We supply masonry contractors and hire yards who mix on sites without mains power.
We need a towable paddle mortar mixer with a petrol engine, run by one mason.

1. Volume: 1,200 a year. A middle-priced product: buyers compare prices, but return to the machine that lasts.
2. Batch: at least 200 L of wet mortar (about 2.1 kg/L). Paddles turn at 30 to 45 rpm at governed engine speed. A stone may jam them without breaking the drive.
3. Loading: bags are lifted no higher than 1,550 mm and opened over the mouth. A guard keeps whole bags and shovels off the paddles, and clears the way for emptying without a separate action.
4. Emptying: into a barrow with its rim at 450 mm, by one person using at most 400 N. The machine holds its emptying position unaided. After rinsing, no more than 2 L stays behind.
5. The paddles can be stopped with the engine running. The control takes at most 250 N and stays where it is put.
6. Towing: empty, up to 70 km/h, on a 50.8 mm ball 450 mm above the road. The ball's centre is at least 500 mm ahead of the rest of the machine. Track at least 850 mm. Provide a fixing for a safety chain. Use the yards' 145/80-13 wheels, with four 1/2-20 studs on a 101.6 mm circle.
7. Site: passes a 950 mm opening; parks within 2,200 mm of length.
8. Mass: at most 300 kg empty. It is lifted by a single 100 x 40 mm fork entering from the side.
9. Environment: rain, dust, wet cement. Shaft seals last 500 hours with daily greasing. Wearing edges are changed with hand tools.
10. Maker: a general fabrication and machining works with cutting, forming, welding, turning, milling, grinding, gear cutting, coating and assembly. Outside suppliers offer castings, forgings, mouldings, rubber goods, springs, heat treatment, plating and standard components.

# The design

**What the batch and a jam ask for**

Two hundred litres at 2.1 kg/L is 420 kg. I size the drum and its supports for 4,500 N. Stiff mortar loads the drive more than weight does, so I take 1,100 Nm at the paddles as the working torque. A 5.9 kW engine at 40.5 rpm can deliver 5,900 / 4.24 = 1,390 Nm at rated speed, and that is my case for a steady jam.

The drum is 610 mm inside and 860 mm long: π × 0.305² × 0.86 = 251 L, so a 200 L batch leaves room for the paddles to throw.

**Emptying without disturbing the gears**

A gate in the bottom of a fixed drum is one way to empty. But the drum's floor is only 555 mm up, which leaves 105 mm over the barrow for gate and chute, and the gate's seal would sit in grit. I tip the drum instead. It turns about the paddle shaft's own axis, on iron trunnions that also house the shaft bearings. The gears then stay in mesh at every angle, and fluid mortar in a round shell gives little moment about that axis.

The drum locks for pouring at 105 degrees. The mouth's lowest corner then hangs about 307 mm below the shaft, so with the shaft at 860 mm it clears the ground by 553 mm. About 25 L would stay in the belly at that angle. The running paddles push mortar out, and for rinse water the drum tips on to a stop at 140 degrees. A 20 mm sprung pin holds the drum upright and at 105 degrees; ramps on the sockets lift it, so it snaps home by itself.

The grate hinges at the back lip. A link from the post, pivoted off the shaft's axis, lifts it as the drum tips. Steel teeth on one of its bars split the bags, and the highest tip stands at 1,373 mm.

**A frame that is twisted**

The drive feeds torque in at the rear, while the drum is held at the front post. The spine between them carries the jam torque as twist. A 120 x 100 x 3 mm closed box sees 1,390,000 / (2 × 117 × 97 × 3) = 20 MPa. An open channel of the same outline and wall would see over 1,400 MPa, so the box it is. Post, deck, bulkhead and hangers are folded or flat mild steel plate welded round it.

**Paddles, shaft and seals**

Four paddles stand on one shaft, with blades at 45 degrees. The end pair pushes the mix inward and the centre pair splits it. Rubber wipers run 0.5 mm from the wall, and the steel, bolt ends included, stays about 4 mm clear. Slots in the rubber take up wear, with 8 mm of travel in the curved wipers and 4 mm in the end wipers, and all the wipers are bolted on.

If one paddle catches the full 1,100 Nm at its 280 mm tip, the force is 3,930 N. At the arm's root, 244 mm inward, the 40 mm square bar is bent across its corners: 959,000 / 7,540 = 127 MPa, in S355. At the 1,950 Nm where new belts slip it is 225 MPa, against a yield of 345 MPa.

The shaft is 50.8 mm 42CrMo4 bar with milled flats for the paddle clamps. A square bar would grip without milling, but at 1,167 mm it is too long for our lathe to turn the journals. Round bar can have both 50 mm journals ground on one axis.

Each end has three moulded lips facing the mortar, a grease chamber, a fourth lip, a second chamber and then a sealed 6010 bearing. Grease pumped in daily leaves into the drum and takes grit with it.

**Slowing 600 rpm to 40**

The engine is bought with a 6:1 reducer, so 600 rpm must come down nearly 15 times. In one gear step, a 12-tooth module 5 pinion would need a wheel of about 890 mm, far too big for the cowl. I split it: belts from 118 to 250 mm, then 12 to 84 teeth. That gives 600 × 118/250 × 12/84 = 40.5 rpm.

The belts are also the clutch. A plate clutch would do the job, but it adds a wearing unit and does not slip as readily in a jam. Here a lever turns a long rod, whose crank lifts a roller against three SPA belts through a sprung strut. The crank stops just past dead centre, so it stays on. Off, it rests on a second stop, and a guide 3 mm from the belts makes them bow out of the engine pulley. I estimate that new belts slip at about 1,950 Nm at the paddles, falling to about 1,050 Nm as they stretch. That is under the working 1,100 Nm, so the engine must be moved in its slots before then.

**Road, gate and yard**

A fixed axle cannot meet both widths: 850 mm of track plus a 142 mm tyre is 992 mm, wider than the opening. So the wheels sit on square stubs that slide 120 mm in the axle tube. Track is 960 mm on the road, and overall width is 862 mm when narrow.

The same holds for length. The body runs about 1,745 mm from hood handle to lock pin. A fixed pole with the ball 500 mm ahead and 40 mm of coupler beyond it makes about 2,285 mm. My pole slides 420 mm in a sleeve instead. Parked, the mixer stands level on a foot under the post; on the tow ball, the front rises and the foot leaves the ground.

**Making 1,200 a year**

- Plate parts are laser cut and folded, which asks for bend radii of at least one thickness and holes clear of the bends. The drum shell is rolled in one piece with its chute.
- Spine, axle, pole and arms are sawn from stock sections. Lever, lock pin and dump handle are bent bar.
- Trunnions, pillow blocks, driven pulley and bull gear are sand cast with draft and 3 mm of machining stock. The pinion is cut, case-hardened and ground.
- Wipers are die cut from sheet.
- Engine, wheels, hubs, coupler, bearings, belts, latches and fasteners are bought.
- Both end plates are drilled for the trunnions after the drum is welded, so that the holes line up.

**Order of assembly**

Frame, drum, grate and cowl are welded and coated first. Wheels, pole, clutch and lock go on the frame. The paddles are laid loose in the drum, the shaft is passed through, and trunnions, seals, bearings and shims follow. Then the paddles are clamped and the bull gear is fitted. The drum is bolted down, the countershaft is set to mesh with two jack screws, and engine and belts follow. Cowl, grate and handle come last.

**Check against the brief**

- Batch: met, 251 L cylinder. Paddle speed: met, 40.5 rpm. Surviving a jam: not shown yet. A sudden stop can reach the belts' 1,950 Nm, which puts 29 MPa in the spine and 225 MPa in a paddle arm, both below yield. The arm's weld, the keyed shaft, the gear teeth and the lock pin must be worked out at that torque, and the whole is to be tested.
- Loading height: met, 1,373 mm. Guard: met for bags and shovels, and it opens itself. Its gaps are about 86 x 95 mm, though, so a hand can pass. It also stands partly open while the paddles push mortar out. Both are weaknesses that a warning doesn't cure. Before release, the grate must stand higher, within the 177 mm left below 1,550 mm, and its bars closer, so that no finger reaches the paddles. Beside the chute the grate's rear corner overhangs the mouth by up to 120 mm, so a higher grate also needs a floor there, or a hand can come in from below. Whether sand still drops through is to be tested. With the grate open, the paddles must run only while the mason holds down a button out of reach of the mouth; whether he can still work the clutch lever from there, and how soon the paddles stop when he lets go, is to be tested.
- Barrow: met for pouring, 553 mm under the mouth at 105 degrees. At the 140 degree stop the open grate hangs down to about 300 mm, so the barrow must be pulled away before rinsing. Holding position: met at 105 degrees, where the lock pin stands 10 mm deep in its socket. At 140 degrees nothing locks the drum; whether it rests on its stop unaided is to be tested. Tipping effort: to be tested with sticky mortar. Rinse water: I estimate half a litre left at 140 degrees, to be tested; it costs the mason a second pull.
- Clutch: stays on and off; about 80 N estimated, to be tested.
- Ball: met, 570 mm ahead of the lock pin. On a ball 450 mm up the machine rides tilted back about 11 degrees, and the coupler's freedom at that angle is to be tested. Track: met, 960 mm. Chain: met, keyholes in the post. Wheels: met, 145/80-13 on four 1/2-20 studs on a 101.6 mm circle. Towing at 70 km/h: to be tested, as the axle has no springs; the jolts on the stubs, and on the pole, which holds the ball 635 mm ahead of its sleeve, must be worked out first.
- Opening: met, 862 mm. Parked length: met, 1,934 mm.
- Mass: missed. I budgeted 288 kg, but the pieces add up to about 333 kg. Drum plate is some 65 kg, shaft and paddles 50 kg, and the bull gear 20 kg. The weight went into parts that last at 1,100 Nm. Before release, at least 33 kg must come off, plus whatever the closer grate adds: thinner drum ends and lighter paddles, gear and frame plates have to be worked out against the belts' 1,950 Nm and the jolts of towing, and may cost some wear life. None of these changes for release is in the model yet: it still has the lower grate with its wide gaps, no hold-down button, and the heavier drum ends, paddles, gear and frame plates.
- Fork: it fits the pocket, but passes the tyre by only about 13 mm when centred. The pocket lets it stray 15 mm, so it can touch the tyre; the pocket, still 130 mm wide in the model, must be made narrower before release. Balance is to be tested.
- Rain, dust and wet cement: the cowl covers engine, belts and gears, but it has vents, and the deck is open under the belts. Grip of wet belts and grit in the gears are to be tested.
- Seal life: to be tested. Wearing edges: met, wipers and scraper plates are bolted.
- Price: not costed, so a middle price isn't shown; parts and hours must be added up before release.

design.py (build123d, millimetres) builds the pieces and their assembly, and ends with product, the parts list, where each made piece names the folder of its shop programs. Part 1 of 3:

FILE: design.py
"""Towable paddle mortar mixer. The drum's axis runs along x, the tow pole points to +x and the chute to -y."""
from math import acos, asin, atan2, copysign, cos, degrees, pi, radians, sin, sqrt, tan

from build123d import *


# Plate and holes
THIN, PLATE, THICK, HEAVY = 3, 5, 8, 10
HOLE_6, HOLE_8, HOLE_10, HOLE_12, HOLE_14, RIVET_HOLE, CLINCH_HOLE = 7, 9, 11, 13.5, 15.5, 4.2, 8.75
CLOSE_10, CLOSE_12, ROD_PLAY, END_PLAY = 10.5, 13, 1, 0.5  # at pins and pivots
FIT_UP = 0.15  # the gap on each side of a piece that is welded into another
HEXAGON = {6: (10, 4, 5.2), 8: (13, 5.3, 6.8), 10: (16, 6.4, 8.4), 12: (18, 7.5, 10.8), 14: (21, 8.8, 12.8)}  # across flats, head, nut
WASHER = {10: (20, 10.5, 2), 12: (24, 13, 2.5), 14: (28, 15, 2.5), 18: (34, 19, 3), 20: (37, 21, 3), 24: (44, 25, 4)}  # outside, bore, thickness
LARGE_WASHER, E_CLIP = (34, 11, 3), {8: (16, 8, 1), 12: (23, 12, 1.3)}
WEDGE_WASHER, BONDED_WASHER = {6: (10.8, 6.5, 1.8), 8: (16.6, 8.7, 2.5), 12: (19.5, 13, 2.5)}, (20, 13.7, 1.5)

# Drum, drawn with its mouth level; it stands tilted back
AXIS_Z, DRUM_R, DRUM_L, DRUM_WALL = 860, 305, 860, 3
END_X, END_R = DRUM_L / 2 + PLATE, DRUM_R + DRUM_WALL + 4
MOUTH_H, MOUTH_TILT = 375, 9
BACK_ROOT, BACK_LIP, CHUTE_ROOT, CHUTE_LIP = 37, 84, 130, 120  # degrees: where the lips leave the round, and how they point
LIP_FLAT, CHUTE_X, CHUTE_LIP_X = 15, -235, -145
RELIEF_W, RELIEF_L = 4, 8  # slot at the end of the chute's bend
END_SHOULDER = [(250, 265), (295, 300), (310, 345), (310, MOUTH_H)]
POUR, DUMP = 105, 140  # the drum locks for pouring, and tips on to its stop to drain
STOP_T, STOP_H, STOP_L = 12, 60, 25
STOP_Z, STOP_NOSE = 677, (END_X + 5, 32)  # both stops strike the nose of a plate in the post
HANDLE_D, HANDLE_Z, HANDLE_FOOT, HANDLE_L, HANDLE_LEAN, HANDLE_BEND = 25, 305, 70, 420, 10, 75
HANDLE_BOLTS = [(-55, 330), (55, 330)]
GRIP_STRETCH = 1

# Trunnions
FLANGE_D, FLANGE_T, FLANGE_CIRCLE, BODY_D, BODY_L, JOURNAL_D, TRUNNION_L = 162, 12, 136, 104, 48, 94, 95
FLANGE_BOLTS = PolarLocations(FLANGE_CIRCLE / 2, 4, 45).locations
FLANGE_HOLE = 12.2  # closely fitting bolts centre the trunnions
JOURNAL_END, RELIEVED_D = 72, 93  # a short journal turns freely in a block that is not quite in line
BLOCK_D, BLOCK_W, BLOCK_H, BLOCK_NECK, BLOCK_FOOT = 116, 36, 87, 30, 16
BLOCK_BOLTS, BLOCK_PAD, PAD_CUT = (-50.5, 50.5), 36, 4  # the post's flanges hold the heads, and the nuts sit on milled pads
BLOCK_SLOT = 6  # slots under the washers take up the drum's length as welded
STOCK, DRAFT, CAST_FILLET = 3, 2, 5  # castings
SEAL_D, SEAL_T, SQUEEZE, LIP_GRIP, SUPPORT_T, SUPPORT_D, SUPPORT_BORE = 72, 3, 0.6, 0.75, 2, 71.6, 60
SEAL_PITCH = SEAL_T - SQUEEZE + SUPPORT_T
LAND_D, LAND, NIPPLE_Z = 60, (3 * SEAL_PITCH, 28), (22, 42)  # the inner grease chamber, and a nipple for each chamber
SEAL_Z = [k * SEAL_PITCH - SQUEEZE / 2 for k in range(3)] + [LAND[1] + SUPPORT_T]  # the flange bolts squeeze the first three
SUPPORT_Z = [k * SEAL_PITCH - SUPPORT_T for k in (1, 2, 3)] + [LAND[1], SEAL_Z[3] + SEAL_T]
SEAL_RING, CAP_GROOVE = (75, 2.65, SUPPORT_Z[4] + SUPPORT_T), (91, 3, 88)  # grooves: diameter, width, place
BEARING_BORE, BEARING_RACE, BEARING_D, BEARING_W, BEARING_Z = 50, 65, 80, 16, 74  # ball bearing 6010
SHIM_PACK = (62, BEARING_BORE, 7)  # made up to suit the drum as welded, so that the shaft keeps 0.2 of end float
CAP_WALL, CAP_L, CAP_DOME = 2.5, 32, 22

# Frame
SEAT_X, POST_X, BULKHEAD_X = END_X + BODY_L + 1 + BLOCK_W / 2, 535, -520
SPINE_W, SPINE_H, SPINE_WALL, SPINE_Z, SPINE_L = 120, 100, 3, 455, POST_X - BULKHEAD_X - 15
SPINE_TOP, SPINE_UNDER, POST_HALF = SPINE_Z + SPINE_H / 2, SPINE_Z - SPINE_H / 2, SPINE_W / 2 + FIT_UP + PLATE
POST_DEPTH, POST_KNEE, POST_TOP = 65, 125, AXIS_Z - BLOCK_H - THICK
KEYHOLE, SIDE_HOLES, TOP_HOLE = (-50, 365), [(-28, z) for z in (502, 526, 550)], (0, 725)
FOOT_HALF, FOOT_L, FOOT_H, FOOT_HOLES = 110, 80, 45, [(-50, -90), (-50, 90)]
POCKET_X, POCKET_HALF = -330, 65
POCKET_DEPTH, POCKET_W = 50, 50  # for a fork of 100 x 40
CHEEK_Y = 25
DECK_X, DECK_Z, DECK_L, DECK_HALF, DECK_T = BULKHEAD_X - PLATE, 520, 560, 240, 4
SKIRT_FRONT, SKIRT_KNEE, SKIRT_REAR = 105, (-380, -90), 40

# Tow pole
POLE_D, POLE_WALL, POLE_L, POLE_TAIL, POLE_Z = 50, 3, 745, -85, 100
SLEEVE_D, SLEEVE_WALL, SLEEVE_X, SLEEVE_L = 60, 4, 365, 175
POLE_TRAVEL, HITCH_X, STAY_X = 420, 410, 454
STOP_PIN = (8, 1.5, 80)  # spring pins and tubes: diameter, wall, length
STOP_PIN_X = SLEEVE_X - POLE_TRAVEL - STOP_PIN[0] / 2
COUPLER_X, COUPLER_HALF, COUPLER_BOLTS, BALL_X = SLEEVE_X + SLEEVE_L, POLE_D / 2 + 3, (22, 98), 215
POLE_BUSH = (18, 2.5, POLE_D)  # the coupler bolts clamp through these
HITCH_HOLES, BUSH_HOLES = [HITCH_X - POLE_TAIL - x for x in (POLE_TRAVEL, 0)], [COUPLER_X - POLE_TAIL + x for x in COUPLER_BOLTS]

# Running gear
AXLE_X, TYRE_R, RIM_R, WHEEL_Y = -660, 280, 165, 480
AXLE_W, AXLE_L, AXLE_WALL = 50, 560, 4.5
STUB_W, STUB_WALL, STUB_L, STUB_END, STUB_TRAVEL, AXLE_BOLT_Y = 40, 4, 280, -70, 120, 200
STUB_Y, AXLE_Z = WHEEL_Y + STUB_END - STUB_L, TYRE_R - (AXLE_W - STUB_W) / 2 + AXLE_WALL
AXLE_HOLES, STUB_HOLES = [AXLE_L / 2 + s * AXLE_BOLT_Y for s in (-1, 1)], [AXLE_BOLT_Y - STUB_Y + y for y in (0, STUB_TRAVEL)]
PLUG_WELD = STUB_L - 25  # above and below, a plug weld to the spindle's shank is filled flush
AXLE_WINDOW = 25  # through this, washer and nut clamp the stub up against the tube
HUB_INNER, HUB_OUTER, CUP_D, CONE_BORE, CONE_W = -45, 25, 50.3, 27, 14.2  # two taper roller bearings L44649
HUB_BACK, HUB_CAP_D, HUB_PRESS, CROWN_D = -53, 52, 0.06, 34
SPINDLE_TAIL, SPINDLE_TIP, COLLAR_D, COLLAR_FILLET, SPINDLE_SEAT = -120, 52, 38.1, 3, CONE_BORE - 0.04
SPINDLE_THREAD, SPINDLE_PITCH, UNDERCUT_D, UNDERCUT, COTTER_D, COTTER_Z = 24, 1.5, 21.6, (23, 26), 4, 40.5
STUDS = PolarLocations(101.6 / 2, 4).locations  # trailer hub, four 1/2-20 studs on a 4 inch circle

# Drum lock
LOCK_D, LOCK_Z, LOCK_TIP, LOCK_L, LOCK_LEG, LOCK_BEND, LOCK_LEAN = 20, 645, 453, 142, 75, 30, 35
LOCK_TRAVEL, LOCK_GUIDE_X = 14, POST_X - POST_DEPTH
SOCKET_T, SOCKET_H, SOCKET_Z, SOCKET_NOTCH, SOCKET_DEPTH, SOCKET_RAMP = 20, 28, LOCK_Z + 3, LOCK_D + 4, 13, 12
LOCK_BUSH, CROSS_PIN, CROSS_STUB = (26, 2.5, 64), (5, 1, 50), 14
LOCK_CROSS, LOCK_SEAT = LOCK_GUIDE_X + PLATE + CROSS_PIN[0] / 2 - LOCK_TIP, LOCK_GUIDE_X + PLATE + CROSS_PIN[0] + WASHER[20][2]
LOCK_SPRING_D, LOCK_WIRE, LOCK_COILS, LOCK_SPRING_FREE, LOCK_SPRING_L = 32, 2.5, 7, 54, POST_X - PLATE - LOCK_SEAT

# Grate
RAIL_T, RAIL_H, RAIL_X, GRATE_HALF, GRATE_STEP, STEP_X = 5, 30, END_X + 1.5, 260, -40, -265
BAR_D, ROD_D, MAIN_BARS, ROD_PITCH = 14, 10, 6, 105
BAR_PITCH, BAR_Z = (RAIL_X - STEP_X) / (MAIN_BARS + 1), MOUTH_H + RAIL_H - BAR_D / 2 - 2
ROD_Z, SHORT_BAR_X, SPLITTER_BAR = BAR_Z - (BAR_D + ROD_D) / 2, STEP_X - 12, 3
LONG_BAR, SHORT_BAR, LONG_ROD, SHORT_ROD = 2 * (GRATE_HALF - RAIL_T), GRATE_HALF - RAIL_T - GRATE_STEP, 2 * RAIL_X, RAIL_X - STEP_X
GRATE_HINGE, LIFTER_PIN, LIFTER_FOOT = (290, 350), (-200, MOUTH_H + RAIL_H / 2), (-100, 780)
LIFTER_W, LIFTER_TAIL, LIFTER_HOLE, LIFTER_BOSS = 28, 45, 11.5, (20, 4.5, 22)
LIFTER_X = RAIL_X + RAIL_T + LIFTER_BOSS[2] + END_PLAY
LUG_X = LIFTER_X + PLATE + 2 * END_PLAY + WASHER[10][2]
PIVOT_BUSH = (17, 2, RAIL_T + 2 * (RAIL_X - END_X))
TEETH = [(120, 0), (75, 105), (40, 50), (0, 130)]
TOOTH_LAND = 0.5

# Paddles
SHAFT_D, SHAFT_W, FLAT_L, FLAT_FILLET = 50.8, 40, 88, 3  # too long for the lathe, it is round bar with flats in place of square
JOURNAL_X, SHAFT_FRONT, LEAD_IN, LEAD_ANGLE = 420, END_X + BEARING_Z + BEARING_W + SHIM_PACK[2], 5, 20
END_TAP, END_DRILL, END_WASHER = 27, 33, (58, 14, 6)
CLAMP_L, CLAMP_W, CLAMP_T, CLAMP_BOLTS = 80, 90, 16, [(x, y) for x in (26, -26) for y in (-32, 32)]
ARM_W, ARM_FOOT, ARM_TOP, BLADE_ANGLE = 40, SHAFT_W / 2 + CLAMP_T, 280, 45
WIPER_T, WIPER_W, WIPER_HALF, WIPER_GAP, BLADE_HALF, BLADE_DROP = 8, 60, 190, 0.5, 175, 10
WIPER_R, WIPER_N, WIPER_REACH = DRUM_R - WIPER_GAP, ARM_W / 2 + THICK + WIPER_T / 2, (WIPER_HALF + WIPER_T / 2) * sin(radians(BLADE_ANGLE))
WIPER_SAG = WIPER_R - sqrt(WIPER_R**2 - WIPER_REACH**2)
WIPER_ARC = (WIPER_HALF**2 + WIPER_SAG**2) / (2 * WIPER_SAG)
PADDLE_X = DRUM_L / 2 - WIPER_GAP - WIPER_REACH + WIPER_N / sin(radians(BLADE_ANGLE))
WIPER_BOLTS, WEAR = [(-156, 247), (-76, 264), (76, 264), (156, 247)], 4  # slots take up the wear
END_WIPER_IN, END_WIPER_LOW, END_WIPER_HIGH, END_WIPER_BOLTS = 136, 110, 206, [(156, 130), (156, 185)]
SCRAPER_GAP, SCRAPER_BOLTS = 5.5, [(55, 130), (55, 240)]

# Drive
MODULE, GEAR_TEETH, PINION_TEETH, SHIFT, BACKLASH = 5, 84, 12, 0.4, 0.25
GEAR_TIP, PINION_TIP = MODULE * (GEAR_TEETH / 2 + 1 - SHIFT), MODULE * (PINION_TEETH / 2 + 1 + SHIFT)
GEAR_X, GEAR_FACE, GEAR_KEY_X = -635, 60, -584
GEAR_HUB = -GEAR_X - SHAFT_FRONT
GEAR_RIM, GEAR_BOSS, GEAR_WEB, WINDOWS, WINDOW_D, WINDOW_CIRCLE = 186, 42, 12, 6, 96, 232
FIXTURE_HOLE, FIXTURE_CIRCLE = 5.5, 300  # these hold the gear for machining
PINION_X, PINION_FACE, PINION_L, PINION_FILLET, PINION_ANGLE = GEAR_X + GEAR_FACE / 2, 64, 74, 1.5, -30
COUNTER_D, COUNTER_X, COUNTER_L, COUNTER_KEYS = 30, -528, 238, (77, 207)
PILLOW_H, PILLOW_L, PILLOW_BOLT, PILLOW_FOOT, INSERT_D, INSERT_L, INSERT_COLLAR = 42.9, 165, 60.5, 17, 40, 38.1, 22.2  # UCP206
PILLOW_SPAN = PINION_L + 2 * INSERT_COLLAR
STAND, STAND_X = (100, 60, 3), -632  # box tube over the deck's skirt and the axle gusset
JACK_BAR, JACK_Y, JACK_L = (20, 16, 150), 98, 35  # two screws set the mesh and hold it
JACK_HOLES = [(JACK_BAR[2] + s * PILLOW_SPAN) / 2 for s in (1, -1)]
ENGINE_X, ENGINE_Y, ENGINE_H, ENGINE_FOOT = -768, -110, 135, 15
ENGINE_SHAFT, ENGINE_SHAFT_IN, ENGINE_SHAFT_OUT, ENGINE_KEY_AT = 25.4, 20, 64, 34  # 1 inch shaft with a 1/4 inch key
ENGINE_BOLTS = [(x, y) for x in (-86, -189) for y in (-98, 98)]
BEARER_H, BEARER_ASIDE = 60, 20  # under the deck, beside each row of engine bolts
BEARER_X = [ENGINE_X + x - s * BEARER_ASIDE for (x, _), s in zip(ENGINE_BOLTS[::2], (-1, 1))]
SMALL_R, LARGE_R, PULLEY_X, PULLEY_W, PULLEY_L, HUB_D = 59, 125, -700, 50, 66, 53
PULLEY_RIM, PULLEY_WEB, SET_SCREW_AT, SET_SCREW_L = 106, 8, 8, 10
GROOVES, BELT_TOP, GROOVE_DEPTH, SMALL_VEE, LARGE_VEE = (10, 25, 40), 2.8, 14, 34, 38  # ISO 4183 grooves for SPA belts
GEAR_KEY, COUNTER_KEY, ENGINE_KEY = (14, 9, 5.5, 90), (8, 7, 4, 56), (6.35, 6.35, 3.6, 56)  # width, height, seat, length
GUIDE_GAP, GUIDE_BOLTS = 3, [(-71, -16), (-71, 16)]

# Clutch: the lever's crank lifts the tension arm through a sprung strut, and stops just past dead centre
CLUTCH, CLUTCH_D, CLUTCH_FRONT, CLUTCH_BEND, LEVER_L, LEVER_LEAN = Vector(35, 480), 18, 575, 36, 425, 5
CLUTCH_HUB, CLUTCH_PIN, CLUTCH_PINS, CLUTCH_THROW = (28, 4.5, 50), (6, 1.2, 28), (25, 62), 60
GUSSET_X = AXLE_X + AXLE_W / 2
CLUTCH_REAR = GUSSET_X - END_PLAY - CLUTCH_HUB[2]
CRANK_R, CRANK_W, CRANK_TAIL, TAIL_W, SWIVEL_D, SWIVEL_L = 90, 36, 55, 20, 20, 48
STRUT_X, STRUT_GIVE = CLUTCH_REAR + CLUTCH_PINS[0], 18  # the gap under the strut's nut lets the spring follow 24 mm of belt stretch
EYE_D, EYE_BORE, EYE_W, EYE_L = 18, 10, 12, 160  # eye bolt DIN 444
SPRING_D, SPRING_WIRE, SPRING_COILS, SPRING_FREE = 30, 4, 13, 151
SPRING_GUIDE = (20, 4.5, 75)  # a sleeve on the eye bolt keeps the spring straight
ARM_BUSH, ARM_POST_D, PIVOT_Z, ROLLER_AT, ANCHOR_AT = (22, 2.5, 109), 16, 620, (185, 183.5), (162, 156)  # radius and angle from the pivot
TENSION_X = STAND_X - ARM_BUSH[2] / 2 - END_PLAY
ARM_POST_X = TENSION_X - THICK / 2  # a plug weld fills the rest of the arm's hole flush, clear of the driven pulley
ARM_CLIP_X, EYE_CLIP_X = TENSION_X + ARM_BUSH[2] + 2 * END_PLAY, STRUT_X + EYE_W / 2 + END_PLAY
ROLLER_R, ROLLER_W, ROLLER_BORE, ROLLER_L = 60, 56, 22, 60

# Cowl
COWL_T, PANEL_T, COWL_BEND, SEAM_X, SEAM = 2, 1.5, 8, -810, 8
COWL_L = BULKHEAD_X + PANEL_T - SEAM_X - SEAM / 2
COWL_SIDE = [(DECK_HALF + THIN, DECK_Z), (355, 700), (355, 980), (245, 1090)]
COWL_TOP = COWL_SIDE[-1][1] + COWL_T
COWL_BOLTS, SKIRT_BOLTS = [(s * y, z) for s in (-1, 1) for y, z in ((190, 615), (220, 580))], [(-755, 485), (-612, 450)]
HINGE_L, HINGE_Z = 460, COWL_TOP + SEAM / 2
HINGE_RIVETS, HINGE_RIVET_Z = (-210, -90, 30, 150), COWL_TOP - 16
BACK_PANEL_X, VENT, VENT_PITCH = SEAM_X - COWL_L + 6, (150, 10), 24
EXHAUST, DUCT, DUCT_GAP = (-120, 412, 325), (70, 2, 50), 14  # the tail pipe's end, from the engine's origin, blows into a duct in the hood
DIVIDER_BOLTS = [(y, z) for y in (-335, 335) for z in (730, 950)]
PANEL_TAB, TAB_BOLTS = 30, [(y, COWL_TOP - COWL_T - 15) for y in (-110, 110)]
HATCH_AT, HATCH, HATCH_OPENING, HATCH_BOLTS = (-645, 830), (240, 180), (180, 150), [(-105, 0), (105, 0)]
PULL_Z, PULL_RIVETS = 830, (-75, 75)
LATCH_UP, LATCH_PIVOT, LATCH_RIVETS = 165, (24, 0, 14), (42, 56)

SIDES = (-1, 1)
X, Y, Z = Vector(1, 0, 0), Vector(0, 1, 0), Vector(0, 0, 1)
UP = (Align.CENTER, Align.CENTER, Align.MIN)
CUT, KEEP = Mode.SUBTRACT, Mode.INTERSECT


def ray(radius, angle):
    return Vector(radius, 0).rotate(Axis.Z, angle)


def heading(way):
    return degrees(atan2(way.Y, way.X))


def station(x, point):
    """The point (y, z) of an end view, at x."""
    return Vector(x, *tuple(point)[:2])


def at(point, way, x_dir=None):
    """The place whose z axis points along way."""
    return Plane(origin=point, x_dir=x_dir, z_dir=way).location


def tipped(angle):
    """Turns about the drum's axis."""
    return Pos(0, 0, AXIS_Z) * Rot(angle, 0, 0) * Pos(0, 0, -AXIS_Z)


def mirrored(*half):
    """A symmetric outline from its right half."""
    return [*half, *((-a, b) for a, b in reversed(half) if a)]


def folded(points, thickness, radius):
    """The section of a folded sheet: the points run along one face, and the metal lies to their right."""
    with BuildSketch() as sheet:
        with BuildLine():
            FilletPolyline(*points, radius=radius)
            offset(amount=thickness, side=Side.RIGHT)
        make_face()
    return sheet.sketch


def pierce(d, *points):
    """Round holes in the sketch at hand."""
    with Locations(*points):
        Circle(d / 2, mode=CUT)


def cross_holes(d, *heights, way=Y):
    with Locations(*[at(z * Z, way) for z in heights]):
        Hole(d / 2)


def turned(*profile):
    with BuildPart() as piece:
        with BuildSketch(Plane.XZ):
            Polygon(*profile)
        revolve()
    return piece.part


def ring(outside, bore, length):
    return turned((bore / 2, 0), (outside / 2, 0), (outside / 2, length), (bore / 2, length))


def rod(d, length):
    return ring(d, 0, length)


def tube(d, wall, length):
    return ring(d, d - 2 * wall, length)


def box_tube(w, h, wall, length):
    with BuildPart() as piece:
        with BuildSketch():
            RectangleRounded(w, h, 2 * wall)
            RectangleRounded(w - 2 * wall, h - 2 * wall, wall, mode=CUT)
        extrude(amount=length)
    return piece.part


def bent_rod(d, first, angle, second, radius):
    """A rod that runs up z and bends toward x."""
    with BuildPart() as piece:
        with BuildLine(Plane.XZ):
            FilletPolyline((0, 0), (0, first), tuple(Vector(0, first) + ray(second, 90 - angle)), radius=radius)
        with BuildSketch():
            Circle(d / 2)
        sweep()
    return piece.part


# Places that follow from the sizes
DRUM = Pos(0, 0, AXIS_Z) * Rot(-MOUTH_TILT, 0, 0)
BACK_KNEE = ray(DRUM_R, BACK_ROOT) + ray(LIP_FLAT, BACK_ROOT + 90)
CHUTE_KNEE = ray(DRUM_R, CHUTE_ROOT) + ray(LIP_FLAT, CHUTE_ROOT - 90)
BACK_EDGE, CHUTE_EDGE, HOOD_EDGE = (knee + ray((MOUTH_H - DRUM_WALL - knee.Y) / sin(radians(angle)), angle)
                                    for knee, angle in ((BACK_KNEE, BACK_LIP), (CHUTE_KNEE, CHUTE_LIP), (CHUTE_KNEE, CHUTE_ROOT - 90)))
CHEEK_ROOT, CHEEK_LIP = station(CHUTE_X, CHUTE_KNEE + ray(RELIEF_L, CHUTE_LIP)), station(CHUTE_LIP_X, CHUTE_EDGE)

CHEEK = Plane(CHEEK_ROOT, CHEEK_LIP - CHEEK_ROOT, station(0, ray(1, CHUTE_ROOT - 90)).cross(CHEEK_LIP - CHEEK_ROOT))
LIFTER = (DRUM * Pos(0, *LIFTER_PIN)).position - station(0, LIFTER_FOOT)
ENGINE, COUNTER = Vector(ENGINE_Y, DECK_Z + ENGINE_H), Vector(0, AXIS_Z) + ray(MODULE * (GEAR_TEETH + PINION_TEETH) / 2, PINION_ANGLE)
STAND_H = COUNTER.Y - PILLOW_H - HEAVY - DECK_Z
TIGHT_RUN = heading(COUNTER - ENGINE) + degrees(asin((LARGE_R - SMALL_R) / (COUNTER - ENGINE).length))

GUIDE = at(ENGINE_H * Z, X, Y) * Rot(0, 0, TIGHT_RUN)
ARM_PIVOT, CRANK_PIN = Vector(COUNTER.X, PIVOT_Z), CLUTCH + (0, CRANK_R)
ROLLER, ANCHOR = ARM_PIVOT + ray(*ROLLER_AT), ARM_PIVOT + ray(*ANCHOR_AT)
STRUT_L, SPRING_SEAT = (ANCHOR - CRANK_PIN).length, EYE_D / 2 + LARGE_WASHER[2]
SPRING_L = STRUT_L - SPRING_SEAT - LARGE_WASHER[2] - SWIVEL_D / 2
COWL_FLARE = heading(Vector(COWL_SIDE[1]) - COWL_SIDE[0])
LATCH_AT = Vector(COWL_SIDE[0]) + ray(LATCH_UP, COWL_FLARE) + ray(COWL_T, COWL_FLARE - 90)
LATCHES = [Pos(0, s * LATCH_AT.X, LATCH_AT.Y) * Rot(s * (COWL_FLARE - 180), 0, 0) for s in SIDES]


# ---- Frame

def make_spine():
    return box_tube(SPINE_W, SPINE_H, SPINE_WALL, SPINE_L)


def make_post():
    half, knee, notch = POST_HALF - PLATE, SPINE_TOP - 10, 2 * PLATE + 2
    with BuildPart() as post:
        extrude(folded([(-POST_KNEE, -half), (-PLATE, -half), (-PLATE, half), (-POST_KNEE, half)], PLATE, PLATE), POST_TOP)
        with BuildSketch(Plane.XZ):
            Polygon((0, FOOT_H), (0, POST_TOP), (-POST_DEPTH, POST_TOP), (-POST_DEPTH, knee), (-POST_KNEE, knee),
                    (-POST_KNEE, SPINE_UNDER), (2 - FOOT_L, PLATE), (-notch, PLATE), (-notch, FOOT_H))
            with Locations(KEYHOLE):  # for a safety chain
                Circle(13, mode=CUT)
                SlotCenterPoint((10, 0), (20, 0), 9, mode=CUT)
            pierce(6, *SIDE_HOLES)
        extrude(amount=POST_HALF, both=True, mode=KEEP)
        for point, d in (((0, POLE_Z), SLEEVE_D + 2 * FIT_UP), (CLUTCH, CLUTCH_D + ROD_PLAY),
                         ((0, LOCK_Z), LOCK_BUSH[0] + 2 * FIT_UP), (TOP_HOLE, 45)):
            with Locations(at(station(0, point), X)):
                Hole(d / 2, PLATE)
        with Locations(at((PLATE - POST_DEPTH, POST_HALF, LOCK_Z - POST_HALF * tan(radians(LOCK_LEAN))), Y)):
            Hole(11, PLATE)  # for the punch that drives the lock's cross pin
    return post.part


def make_foot():
    with BuildPart() as foot:
        with BuildSketch(Plane.XZ):
            add(folded([(-FOOT_L, PLATE), (-PLATE, PLATE), (-PLATE, FOOT_H)], PLATE, PLATE))
        extrude(amount=FOOT_HALF, both=True)
        with BuildSketch(Plane.YZ):
            Polygon(*mirrored((FOOT_HALF, 0), (FOOT_HALF, 12), (POST_HALF, FOOT_H)))
        extrude(amount=-FOOT_L, mode=KEEP)
        with Locations(*FOOT_HOLES):
            Hole(HOLE_12 / 2)
    return foot.part


def make_block_seat():
    with BuildPart() as seat:
        with BuildSketch():
            RectangleRounded(2 * (POST_X - SEAT_X), 2 * POST_HALF, 4)
            pierce(HOLE_12, *[(0, y) for y in BLOCK_BOLTS])
        extrude(amount=THICK)
    return seat.part


def make_lifter_lug():
    edge = -POST_HALF - LIFTER_FOOT[0]
    with BuildPart() as lug:
        with BuildSketch(Plane.YZ) as outline:
            Polygon((edge, -65), (edge, -10), (8, 17), (-17, 17), (-17, -30))
            fillet(outline.vertices().sort_by(Axis.X)[:3], 12)
            pierce(CLOSE_10, (0, 0))
        extrude(amount=THICK)
    return lug.part


def post_plate(height, hole):
    """A plate across the open side of the post."""
    with BuildPart() as plate:
        with BuildSketch(Plane.YZ):
            Rectangle(SPINE_W, height)
            pierce(hole, (0, 0))
        extrude(amount=PLATE)
    return plate.part


def make_lock_guide():
    return post_plate(40, LOCK_D + ROD_PLAY)


def make_sleeve_stay():
    return post_plate(90, SLEEVE_D + 2 * FIT_UP)


def make_stop_plate():
    (tip, flank), half, edge, web = STOP_NOSE, SPINE_W / 2, POST_X - POST_DEPTH, POST_X - PLATE
    with BuildPart() as plate:
        with BuildSketch() as outline:
            Polygon((edge, -half), (web, -half), (web, half), (tip, half), (tip, flank), (edge, flank))
            chamfer(outline.vertices().group_by(Axis.X)[-1], PLATE)
            with Locations((LOCK_TIP + LOCK_CROSS + LOCK_TRAVEL + 1, 0)):  # the cross pin turns up into this slot to hold the lock out
                SlotOverall(64, 9, rotation=90, mode=CUT)
        extrude(amount=THICK / 2, both=True)
    return plate.part


def make_lock_bush():
    return tube(*LOCK_BUSH)


def make_pole_sleeve():
    with BuildPart() as sleeve:
        add(tube(SLEEVE_D, SLEEVE_WALL, SLEEVE_L))
        cross_holes(CLOSE_12, HITCH_X - SLEEVE_X)
    return sleeve.part


def make_fork_pocket():
    with BuildPart() as pocket:
        with BuildSketch(Plane.XZ):
            add(folded(mirrored((-POCKET_HALF, 0), (-POCKET_HALF, PLATE - POCKET_DEPTH)), PLATE, PLATE))
        extrude(amount=POCKET_W / 2, both=True)
    return pocket.part


def make_bulkhead():
    foot, step = SPINE_UNDER - 5, DECK_Z + STAND_H  # the stand plate rests on the step
    with BuildPart() as bulkhead:
        with BuildSketch(Plane.YZ):
            Polygon((DECK_HALF, foot), (DECK_HALF, step), (120, step), (120, POST_TOP), (-135, POST_TOP), (-DECK_HALF, 650), (-DECK_HALF, foot))
            pierce(HOLE_10, *COWL_BOLTS)
            pierce(CLUTCH_D + 8, CLUTCH)
        extrude(amount=-PLATE)
    return bulkhead.part


def make_pedestal_cheek():
    with BuildPart() as cheek:
        with BuildSketch(Plane.XZ):
            Polygon((0, 0), (73, 0), (48, POST_TOP - SPINE_TOP), (0, POST_TOP - SPINE_TOP))
        extrude(amount=PLATE / 2, both=True)
    return cheek.part


def make_gear_guard():  # keeps fingers out beside the rear pillow block
    with BuildPart() as guard:
        with BuildSketch(Plane.YZ):
            Rectangle(2 * POST_HALF, BLOCK_H, align=(Align.CENTER, Align.MAX))
            pierce(JOURNAL_D + 7, (0, 0))
        extrude(amount=-THIN)
    return guard.part


def make_deck():
    inner, tail = DECK_HALF - DECK_T, BACK_PANEL_X - DECK_X - DECK_T
    with BuildPart() as deck:
        with BuildSketch(Plane.YZ):
            add(folded(mirrored((inner, -SKIRT_FRONT), (inner, -DECK_T)), DECK_T, DECK_T))
        extrude(amount=-DECK_L)
        with BuildSketch(Plane.XZ):
            Polygon((0, 0), (-DECK_L, 0), (-DECK_L, -SKIRT_REAR), SKIRT_KNEE, (0, -SKIRT_FRONT))
            pierce(HOLE_10, *[(x - DECK_X, z - DECK_Z) for x, z in SKIRT_BOLTS])
        extrude(amount=DECK_HALF, both=True, mode=KEEP)
        with BuildSketch(Plane.XZ):  # rear flange
            add(folded([(-DECK_L, -DECK_T), (tail, -DECK_T), (tail, -SKIRT_REAR)], DECK_T, DECK_T))
        extrude(amount=DECK_HALF - 35, both=True)
        with BuildSketch():  # engine slots, and the window for roller and crank, whose edge stops the crank
            with Locations((ENGINE_X - DECK_X, ENGINE_Y)), Locations(*ENGINE_BOLTS):
                SlotCenterToCenter(20, HOLE_10, rotation=90)
            with Locations((PULLEY_X - PULLEY_W / 2 - DECK_X, CLUTCH.X)):
                RectangleRounded(ROLLER_W + 10, 2 * ROLLER_R + 10, 6)
            with Locations((STRUT_X - DECK_X, CLUTCH.X - CRANK_W / 2)):
                RectangleRounded(90, 122, 6, align=(Align.CENTER, Align.MIN))
        extrude(amount=-DECK_T, mode=CUT)
    return deck.part


def make_deck_rib():  # carries a wall of the spine on to the axle gusset
    with BuildPart() as rib:
        Box(DECK_X - GUSSET_X - PLATE - 2 * FIT_UP, THIN, DECK_Z - DECK_T - SPINE_UNDER, align=UP)
    return rib.part


def make_engine_bearer():  # carries the engine and the belts' pull to both skirts
    with BuildPart() as bearer:
        with BuildSketch(Plane.YZ) as outline:
            Rectangle(2 * (DECK_HALF - DECK_T - FIT_UP), BEARER_H, align=(Align.CENTER, Align.MAX))
            chamfer(outline.vertices().group_by(Axis.Y)[-1], PLATE)
        extrude(amount=DECK_T / 2, both=True)
    return bearer.part


def make_bearing_stand():
    with BuildPart() as stand:
        add(box_tube(*STAND, STAND_H))
        cross_holes(ARM_BUSH[0] + 2 * FIT_UP, PIVOT_Z - DECK_Z, way=X)
    return stand.part


def make_arm_bush():
    return tube(*ARM_BUSH)


def make_stand_plate():  # notched for the bull gear
    with BuildPart() as plate:
        with BuildSketch():
            with Locations((2, 15)):
                RectangleRounded(164, 190, 10)
            with Locations((0, -80)):
                RectangleRounded(GEAR_FACE + 12, 36, 6, mode=CUT)
            pierce(HOLE_14, *GridLocations(PILLOW_SPAN, 2 * PILLOW_BOLT, 2, 2))
        extrude(amount=HEAVY)
    return plate.part


def make_jack_bar():
    with BuildPart() as bar:
        Box(*JACK_BAR, align=UP)
        cross_holes(10, *JACK_HOLES)  # M10
    return bar.part


def make_axle_hanger():
    top, (x, z) = DECK_Z - AXLE_Z - 3 * DECK_T, SKIRT_BOLTS[1]
    with BuildPart() as hanger:
        with BuildSketch(Plane.XZ):
            Polygon((-35, 0), (35, 0), (115, top - 80), (115, top), (-50, top), (-50, top - 80))
            RectangleRounded(AXLE_W + 2 * FIT_UP, AXLE_W, 2 * AXLE_WALL, mode=CUT)
            pierce(HOLE_10, (x - AXLE_X, z - AXLE_Z))
        extrude(amount=PLATE / 2, both=True)
    return hanger.part


def make_axle_gusset():  # carries the clutch rod
    inner = DECK_HALF - DECK_T - PLATE - FIT_UP
    with BuildPart() as gusset:
        with BuildSketch(Plane.YZ):
            Polygon(*mirrored((50, AXLE_Z), (inner, DECK_Z - 50), (inner, DECK_Z - DECK_T)))
            pierce(CLUTCH_D + ROD_PLAY, CLUTCH)
        extrude(amount=PLATE)
    return gusset.part


# ---- Running gear and tow pole

def make_axle_tube():
    with BuildPart() as axle:
        add(box_tube(AXLE_W, AXLE_W, AXLE_WALL, AXLE_L))
        cross_holes(CLOSE_12, *AXLE_HOLES)
        with Locations(*[at((0, AXLE_W / 2, z), Y) for z in AXLE_HOLES]):
            Hole(AXLE_WINDOW / 2, AXLE_WALL)
    return axle.part


def make_axle_stub():
    """One hole sets the track wide for the road, the other narrow for a doorway."""
    with BuildPart() as stub:
        add(box_tube(STUB_W, STUB_W, STUB_WALL, STUB_L))
        cross_holes(CLOSE_12, *STUB_HOLES, PLUG_WELD)
    return stub.part


def spindle_ends():
    """The turned outlines from the tail and from the tip to the collar."""
    shank, crest = STUB_W / 2 - STUB_WALL - FIT_UP, SPINDLE_THREAD / 2
    return ([(shank - 1, SPINDLE_TAIL), (shank, SPINDLE_TAIL + 1), (shank, STUB_END), (COLLAR_D / 2, STUB_END)],
            [(crest - SPINDLE_PITCH, SPINDLE_TIP), (crest, SPINDLE_TIP - SPINDLE_PITCH), (crest, UNDERCUT[1]),
             (SPINDLE_SEAT / 2, UNDERCUT[0]), (SPINDLE_SEAT / 2, HUB_INNER)])


def make_spindle():
    tail, tip = spindle_ends()
    with BuildPart() as spindle:
        add(turned((0, SPINDLE_TAIL), *tail, (COLLAR_D / 2, HUB_INNER), *reversed(tip), (0, SPINDLE_TIP)))
        fillet(spindle.edges().filter_by(GeomType.CIRCLE).group_by(Axis.Z)[3].sort_by(SortBy.RADIUS)[0], COLLAR_FILLET)
        with Locations(UNDERCUT[0] * Z):
            add(ring(COLLAR_D, UNDERCUT_D, UNDERCUT[1] - UNDERCUT[0]), mode=CUT)
        cross_holes(COTTER_D, COTTER_Z)
    return spindle.part


def make_tow_pole():
    with BuildPart() as pole:
        add(tube(POLE_D, POLE_WALL, POLE_L))
        cross_holes(STOP_PIN[0], STOP_PIN_X - POLE_TAIL)
        cross_holes(CLOSE_12, *HITCH_HOLES, way=X)
        cross_holes(POLE_BUSH[0] + 2 * FIT_UP, *BUSH_HOLES, way=X)
    return pole.part


def make_pole_bush():
    return tube(*POLE_BUSH)


# ---- Drum

def shell_section(edge, bent=False):
    with BuildSketch() as sheet:
        with BuildLine():
            if bent:
                FilletPolyline(edge, CHUTE_KNEE, ray(DRUM_R, CHUTE_ROOT), radius=2 * DRUM_WALL)
            else:
                Line(edge, ray(DRUM_R, CHUTE_ROOT))
            CenterArc((0, 0), DRUM_R, CHUTE_ROOT, 360 + BACK_ROOT - CHUTE_ROOT)
            FilletPolyline(ray(DRUM_R, BACK_ROOT), BACK_KNEE, BACK_EDGE, radius=2 * DRUM_WALL)
            offset(amount=DRUM_WALL, side=Side.RIGHT)
        make_face()
    return sheet.sketch


def make_drum_shell():
    """Rolled in one with its chute and back lip; behind the chute the sheet runs straight on as a splash hood."""
    rise = (CHUTE_EDGE - CHUTE_KNEE).length - RELIEF_L
    with BuildPart() as shell:
        with BuildSketch(Plane.YZ.offset(CHUTE_X)):
            add(shell_section(CHUTE_EDGE, bent=True))
        extrude(amount=DRUM_L / 2 - CHUTE_X)
        with BuildSketch(Plane.YZ.offset(CHUTE_X)):  # the relief slot takes the cheek and its weld
            add(shell_section(CHUTE_KNEE - ray(RELIEF_L, CHUTE_ROOT - 90)))
        extrude(amount=-RELIEF_W)
        with BuildSketch(Plane.YZ.offset(-DRUM_L / 2)):
            add(shell_section(HOOD_EDGE))
        extrude(amount=DRUM_L / 2 + CHUTE_X - RELIEF_W)
        with BuildSketch(Plane(CHEEK_ROOT, X, station(0, ray(1, CHUTE_LIP + 90)))):
            Polygon((0, 0), (CHUTE_LIP_X - CHUTE_X, rise), (0, rise))
        extrude(amount=DRUM_WALL, mode=CUT)
    return shell.part


def make_chute_cheek():
    with BuildPart() as cheek:
        with BuildSketch():
            Polygon(*[tuple(CHEEK.to_local_coords(p))[:2] for p in (CHEEK_ROOT, CHEEK_LIP, station(CHUTE_X, HOOD_EDGE))])
        extrude(amount=DRUM_WALL)
    return cheek.part


def end_plate(lip, root, bolts):
    with BuildPart() as plate:
        with BuildSketch(Plane.YZ):
            Circle(END_R)
            Polygon((0, 0), ray(END_R, BACK_ROOT + 2), *END_SHOULDER, (lip.X - 10, MOUTH_H), ray(END_R, root))
            pierce(CLOSE_12, GRATE_HINGE)
            pierce(LAND_D + 2, (0, 0))  # its edge holds the seals in
            if bolts:
                pierce(HOLE_10, *bolts)
        extrude(amount=PLATE)
    return plate.part


def front_blank():
    return end_plate(CHUTE_EDGE, CHUTE_ROOT - 1, HANDLE_BOLTS)


def rear_blank():
    return end_plate(HOOD_EDGE, CHUTE_ROOT, [])


def flange_drilled(blank):
    """Both end plates are drilled in line once the drum is welded."""
    with BuildPart() as plate:
        add(blank)
        with Locations(Plane.YZ), Locations(*FLANGE_BOLTS):
            Hole(FLANGE_HOLE / 2)
    return plate.part


def make_front_plate():
    return flange_drilled(front_blank())


def make_rear_plate():
    return flange_drilled(rear_blank())


def make_drum_stop():
    with BuildPart() as stop:
        Box(STOP_T, STOP_L, STOP_H, align=UP)
    return stop.part


def make_lock_socket():
    """The ramp lifts the lock pin, which then drops into the notch."""
    land, floor = SOCKET_NOTCH / 2 + 8, SOCKET_H - SOCKET_DEPTH
    toe, heel = land + SOCKET_DEPTH / tan(radians(SOCKET_RAMP)), -SOCKET_NOTCH / 2 - SOCKET_T
    with BuildPart() as socket:
        with BuildSketch():
            Polygon((heel, 0), (toe, 0), (toe, floor), (land, SOCKET_H), (heel, SOCKET_H))
            with Locations((0, SOCKET_H)):
                RectangleRounded(SOCKET_NOTCH, 2 * SOCKET_DEPTH, 2, mode=CUT)
        extrude(amount=SOCKET_T / 2, both=True)
    return socket.part


def make_lock_pin():
    with BuildPart() as pin:
        add(bent_rod(LOCK_D, LOCK_L, 90, LOCK_LEG, LOCK_BEND))
        chamfer(pin.faces().filter_by(GeomType.PLANE).edges(), 2)
        cross_holes(CROSS_PIN[0], LOCK_CROSS)
    return pin.part

def make_lock_spring():
    return tube(LOCK_SPRING_D, LOCK_WIRE, LOCK_SPRING_L)

def make_handle_plate():
    with BuildPart() as plate:
        with BuildSketch(Plane.YZ):
            RectangleRounded(150, 60, 5)
            pierce(HOLE_10, *[(y, 0) for y, _ in HANDLE_BOLTS])
        extrude(amount=THICK)
    return plate.part


def make_dump_handle():
    return bent_rod(HANDLE_D, HANDLE_FOOT, HANDLE_LEAN, HANDLE_L, HANDLE_BEND)


# ---- Grate

def end_rail(start, lifted):
    top, (y, z) = MOUTH_H + RAIL_H, GRATE_HINGE
    with BuildPart() as rail:
        with BuildSketch(Plane.YZ) as outline:
            Polygon((start, top), (start, MOUTH_H), (y - 25, MOUTH_H), (y - 10, z - 25), (y + 25, z - 12), (y, top))
            fillet(outline.vertices().sort_by(Axis.X)[2:], 12)
            pierce(PIVOT_BUSH[0] + ROD_PLAY, GRATE_HINGE)
            if lifted:
                pierce(CLOSE_10, LIFTER_PIN)
        extrude(amount=RAIL_T)
    return rail.part


def make_front_rail():
    return end_rail(-GRATE_HALF, lifted=True)


def make_rear_rail():
    return end_rail(GRATE_STEP - RAIL_T, lifted=False)


def make_back_rail():
    with BuildPart() as rail:
        Box(RAIL_T, RAIL_H, 2 * RAIL_X, align=UP)
    return rail.part


def make_chute_rail():
    near = RAIL_T - GRATE_HALF
    with BuildPart() as rail:
        with BuildSketch():
            add(folded([(-RAIL_X, GRATE_STEP), (STEP_X, GRATE_STEP), (STEP_X, near), (RAIL_X, near)], RAIL_T, [2 * RAIL_T, RAIL_T]))
        extrude(amount=RAIL_H)
    return rail.part


def make_long_bar():
    return rod(BAR_D, LONG_BAR)


def make_short_bar():
    return rod(BAR_D, SHORT_BAR)


def make_long_rod():
    return rod(ROD_D, LONG_ROD)


def make_short_rod():
    return rod(ROD_D, SHORT_ROD)


def splitter_blank():
    with BuildPart() as blank:
        with BuildSketch():
            Polygon(*mirrored(*TEETH))
        extrude(amount=PLATE)
    return blank.part


def make_bag_splitter():
    with BuildPart() as splitter:
        add(splitter_blank())
        chamfer(splitter.edges().group_by(Axis.Z)[-1].filter_by(lambda e: e.center().Y > 1), PLATE - TOOTH_LAND)
    return splitter.part


def make_pivot_bush():
    return tube(*PIVOT_BUSH)


def make_lifter_boss():
    return tube(*LIFTER_BOSS)


def make_grate_lifter():
    with BuildPart() as lifter:
        with BuildSketch():
            SlotCenterPoint(((LIFTER.length + LIFTER_TAIL) / 2, 0), (0, 0), LIFTER_W)
            pierce(LIFTER_HOLE, (0, 0), (LIFTER.length, 0))
        extrude(amount=PLATE)
    return lifter.part


# ---- Trunnions

def trunnion_outline():
    """The outside from the flange to the journal's end, and the bore from there back."""
    flange, body, journal, end, seat, pocket, land = (d / 2 for d in (FLANGE_D, BODY_D, JOURNAL_D - 0.3, RELIEVED_D, BEARING_D, SEAL_D, LAND_D))
    return ([(flange, 0), (flange, FLANGE_T), (body + 2, FLANGE_T), (body, FLANGE_T + 2), (body, BODY_L), (journal, BODY_L),
             (journal, JOURNAL_END), (end, JOURNAL_END + 2), (end, TRUNNION_L - 1.5), (end - 1.5, TRUNNION_L)],
            [(seat + 1, TRUNNION_L), (seat, TRUNNION_L - 2), (seat, BEARING_Z), (pocket, BEARING_Z),
             (pocket, LAND[1]), (land, LAND[1]), (land, LAND[0]), (pocket, LAND[0]), (pocket, 0)])


def make_trunnion():
    outside, bore = trunnion_outline()
    with BuildPart() as trunnion:
        add(turned(*outside, *bore))
        with Locations(SEAL_RING[2] * Z):  # for a circlip DIN 472
            add(rod(*SEAL_RING[:2]), mode=CUT)
        with Locations(CAP_GROOVE[2] * Z):
            add(ring(BODY_D, *CAP_GROOVE[:2]), mode=CUT)
        with Locations(*FLANGE_BOLTS):
            Hole(FLANGE_HOLE / 2)
        with Locations(*[at((BODY_D / 2, 0, z), X) for z in NIPPLE_Z]):  # M6
            Hole(3, 9)
            Hole(2.5, BODY_D / 2)
    return trunnion.part


def block_casting(stock):
    """The pillow block with machining stock on its feet, under its base and in its bore."""
    toe, foot = POST_HALF - 2, BLOCK_FOOT - BLOCK_H + stock
    with BuildPart() as block:
        with BuildSketch() as outline:
            Circle(BLOCK_D / 2)
            Polygon(*mirrored((toe, -BLOCK_H - stock), (toe, foot), (BLOCK_NECK, foot), (BLOCK_NECK, 0)))
            fillet(outline.vertices().filter_by_position(Axis.X, -BLOCK_NECK - 1, BLOCK_NECK + 1), CAST_FILLET)
            Circle(JOURNAL_D / 2 - stock, mode=CUT)
        extrude(amount=BLOCK_W / 2, both=True, taper=DRAFT)
    return block.part


def make_pillow_block():
    with BuildPart() as block:
        add(block_casting(STOCK))
        split(bisect_by=Plane.ZX.offset(-BLOCK_H))
        Hole(JOURNAL_D / 2)
        with Locations(*[(s * (BLOCK_PAD + BLOCK_W / 2), BLOCK_FOOT - BLOCK_H + PAD_CUT / 2) for s in SIDES]):
            Box(BLOCK_W, PAD_CUT, BLOCK_W, mode=CUT)
        with BuildSketch(Plane.ZX.offset(-BLOCK_H)), Locations(*[(0, y) for y in BLOCK_BOLTS]):
            SlotCenterToCenter(BLOCK_SLOT, HOLE_12)
        extrude(amount=BLOCK_FOOT, mode=CUT)
        with Locations(at((0, BLOCK_D / 2, 0), Y)):  # M6
            Hole(3, 14)
    return block.part


SEAL_UNDER = [(SEAL_D / 2 + 0.15, 0), (BEARING_BORE / 2 + 4, 0), (BEARING_BORE / 2 - LIP_GRIP, -4)]  # the lip points into the drum


def make_lip_seal():
    return turned(*SEAL_UNDER, *((r, z + SEAL_T) for r, z in reversed(SEAL_UNDER)))


def make_seal_support():
    return ring(SUPPORT_D, SUPPORT_BORE, SUPPORT_T)


# ---- Paddles

def key_place(key, d, z, side=1):
    return at((side * (d / 2 - key[2]), 0, z), side * X, Z)


def key_top(key, d):
    return d / 2 + key[1] - key[2]


def keyseat(key, d, z, side=1):
    with Locations(key_place(key, d, z, side)):
        add(make_key(key), mode=CUT)


def keyway(key, d):
    """How far a hub's keyway reaches from the axis, its width and its corner radius."""
    return key_top(key, d) + 0.4, key[0] + 0.05, 0.6


def keyway_cut(key, d, length):
    with BuildPart() as cut:
        with BuildSketch():
            RectangleRounded(*keyway(key, d), align=(Align.MIN, Align.CENTER))
        extrude(amount=length)
    return cut.part


def keyed_bore(key, d, length, keys=1):
    Hole(d / 2)
    with PolarLocations(0, keys):
        add(keyway_cut(key, d, length), mode=CUT)


def journal_outline(end):
    """From the bar to its tip: one seat for seals and bearing, an easier one for shims and gear, and the cone that opens the lips."""
    tight, easy, step = BEARING_BORE / 2 + 0.005, BEARING_BORE / 2 - 0.01, END_X + BEARING_Z + BEARING_W + 1
    return [(SHAFT_D / 2, JOURNAL_X), (tight, JOURNAL_X), (tight, step), (easy, step), (easy, end - LEAD_IN),
            (easy - LEAD_IN * tan(radians(LEAD_ANGLE)), end)]


def make_paddle_shaft():
    rear = [(r, -z) for r, z in reversed(journal_outline(-GEAR_X))]
    with BuildPart() as shaft:
        add(turned((0, GEAR_X), *rear, *journal_outline(SHAFT_FRONT), (0, SHAFT_FRONT)))
        for plane, places in (Plane.XZ, (-PADDLE_X, PADDLE_X)), (Plane.YZ, (0,)):
            with BuildSketch(plane), Locations(*[(s * SHAFT_W, z) for s in SIDES for z in places]):
                RectangleRounded(SHAFT_W, FLAT_L, FLAT_FILLET)
            extrude(amount=SHAFT_D, both=True, mode=CUT)
        with Locations(at(GEAR_X * Z, -Z), at(SHAFT_FRONT * Z, Z)):  # M12
            Hole(6, END_TAP)
            Hole(5.1, END_DRILL)
        for side in SIDES:
            keyseat(GEAR_KEY, BEARING_BORE, GEAR_KEY_X, side)
    return shaft.part


def make_paddle_clamp():
    """A pair of these is bolted across two flats of the shaft."""
    with BuildPart() as clamp:
        with BuildSketch(Plane.XY.offset(SHAFT_W / 2)):
            Rectangle(CLAMP_L, CLAMP_W)
            pierce(HOLE_10, *CLAMP_BOLTS)
        extrude(amount=CLAMP_T)
    return clamp.part


def make_paddle_arm():
    with BuildPart() as arm:
        with Locations(ARM_FOOT * Z):
            Box(ARM_W, ARM_W, ARM_TOP - ARM_FOOT, align=UP)
    return arm.part


def band(half, drop, width):
    """A strip that follows the drum's wall, drop inside the wiping edge."""
    with BuildSketch() as strip:
        with Locations((0, WIPER_R - WIPER_ARC)):
            Circle(WIPER_ARC - drop)
            Circle(WIPER_ARC - drop - width, mode=CUT)
        Rectangle(2 * half, DRUM_R, align=(Align.CENTER, Align.MIN), mode=KEEP)
    return strip.sketch


def curved_plate(thickness):
    with BuildPart() as plate:
        with BuildSketch(Plane.XZ):
            add(band(BLADE_HALF, BLADE_DROP, WIPER_W - BLADE_DROP))
            pierce(HOLE_10, *WIPER_BOLTS)
        extrude(amount=thickness / 2, both=True)
    return plate.part


def make_centre_blade():
    return curved_plate(THICK)


def make_curved_backing():
    return curved_plate(THIN)


def make_end_blade():
    """Curved blade, end-wall blade and cross bar in one."""
    start, bar, top = -10, END_WIPER_LOW + 35, END_WIPER_HIGH + 26
    with BuildPart() as blade:
        add(make_centre_blade())
        with BuildSketch(Plane.XZ):
            Polygon((start, END_WIPER_LOW), (BLADE_HALF, END_WIPER_LOW), (BLADE_HALF, top), (END_WIPER_IN, top), (END_WIPER_IN, bar), (start, bar))
            pierce(HOLE_10, *END_WIPER_BOLTS)
        extrude(amount=THICK / 2, both=True)
    return blade.part


def make_cross_blade():
    with BuildPart() as blade:
        with BuildSketch(Plane.XZ):
            Polygon(*mirrored((95, 125), (130, 165)))
        extrude(amount=PLATE / 2, both=True)
    return blade.part


def make_curved_wiper():
    with BuildPart() as wiper:
        with BuildSketch(Plane.XZ):
            add(band(WIPER_HALF, 0, WIPER_W))
            with Locations(*WIPER_BOLTS):
                SlotCenterPoint((0, -WEAR), (0, 0), HOLE_10, mode=CUT)
        extrude(amount=WIPER_T / 2, both=True)
    return wiper.part


def make_end_wiper():
    with BuildPart() as wiper:
        with BuildSketch(Plane.XZ):
            with Locations((END_WIPER_IN, END_WIPER_LOW)):
                Rectangle(WIPER_HALF - END_WIPER_IN, END_WIPER_HIGH - END_WIPER_LOW, align=Align.MIN)
            with Locations(*END_WIPER_BOLTS):
                SlotCenterPoint((-WEAR / 2, 0), (0, 0), HOLE_10, mode=CUT)
        extrude(amount=WIPER_T / 2, both=True)
    return wiper.part


def make_end_backing():
    with BuildPart() as backing:
        with BuildSketch(Plane.XZ):
            with Locations((END_WIPER_IN, END_WIPER_LOW)):
                Rectangle(BLADE_HALF - END_WIPER_IN, END_WIPER_HIGH - END_WIPER_LOW, align=Align.MIN)
            pierce(HOLE_10, *END_WIPER_BOLTS)
        extrude(amount=THIN / 2, both=True)
    return backing.part


def make_scraper_arm():
    with BuildPart() as arm:
        with BuildSketch(Plane.XZ):
            Polygon((-28, ARM_FOOT), (28, ARM_FOOT), (72, 105), (72, 258), (38, 258), (-28, 55))
            pierce(HOLE_10, *SCRAPER_BOLTS)
        extrude(amount=HEAVY / 2, both=True)
    return arm.part


def make_scraper_plate():
    edge = DRUM_L / 2 - PADDLE_X - SCRAPER_GAP
    with BuildPart() as plate:
        with BuildSketch(Plane.XZ):
            Polygon((30, 95), (edge, 95), (edge, ARM_TOP), (30, ARM_TOP))
            with Locations(*SCRAPER_BOLTS):
                SlotCenterPoint((-WEAR, 0), (0, 0), HOLE_10, mode=CUT)
        extrude(amount=PLATE / 2, both=True)
    return plate.part


# ---- Drive

def gear_outline(teeth, shift):
    """Involute teeth of 20 degrees, the first on the x axis."""
    pitch, pressure = MODULE * teeth / 2, radians(20)
    base, root, tip = pitch * cos(pressure), pitch + MODULE * (shift - 1.25), pitch + MODULE * (shift + 1)
    half = (MODULE * (pi / 2 + 2 * shift * tan(pressure)) - BACKLASH) / (2 * pitch) + tan(pressure) - pressure
    radii = [max(base, root) + (tip - max(base, root)) * f for f in (0, 0.15, 0.4, 0.7, 1)]
    flank = [(r, degrees(half - tan(acos(base / r)) + acos(base / r))) for r in radii]
    if root < base:
        flank.insert(0, (root, flank[0][1]))
    with BuildLine() as tooth:
        rising, falling = (Spline(*[ray(r, s * a) for r, a in flank]) for s in SIDES)
        RadiusArc(rising @ 1, falling @ 1, -tip)
        RadiusArc(falling @ 0, ray(root, 360 / teeth - flank[0][1]), -root)
    return Face(Wire([edge.rotate(Axis.Z, 360 * k / teeth) for k in range(teeth) for edge in tooth.edges()]))


def gear_casting(stock):
    """A flat-backed wheel, with stock where it is machined."""
    with BuildPart() as gear:
        with BuildSketch(Plane.XZ) as half:
            Polygon((0, 0), (GEAR_TIP + 1.4 * stock, 0), (GEAR_TIP + stock, GEAR_FACE + stock), (GEAR_RIM, GEAR_FACE + stock),
                    (GEAR_RIM - 1, GEAR_WEB), (GEAR_BOSS + 2, GEAR_WEB), (GEAR_BOSS, GEAR_HUB + stock), (0, GEAR_HUB + stock))
            fillet(half.vertices().group_by(Axis.Y)[1], CAST_FILLET)
        revolve()
        with BuildSketch(), PolarLocations(WINDOW_CIRCLE / 2, WINDOWS, 180 / WINDOWS):
            Circle(WINDOW_D / 2)
        extrude(amount=GEAR_WEB, taper=-2 * DRAFT, mode=CUT)
    return gear.part
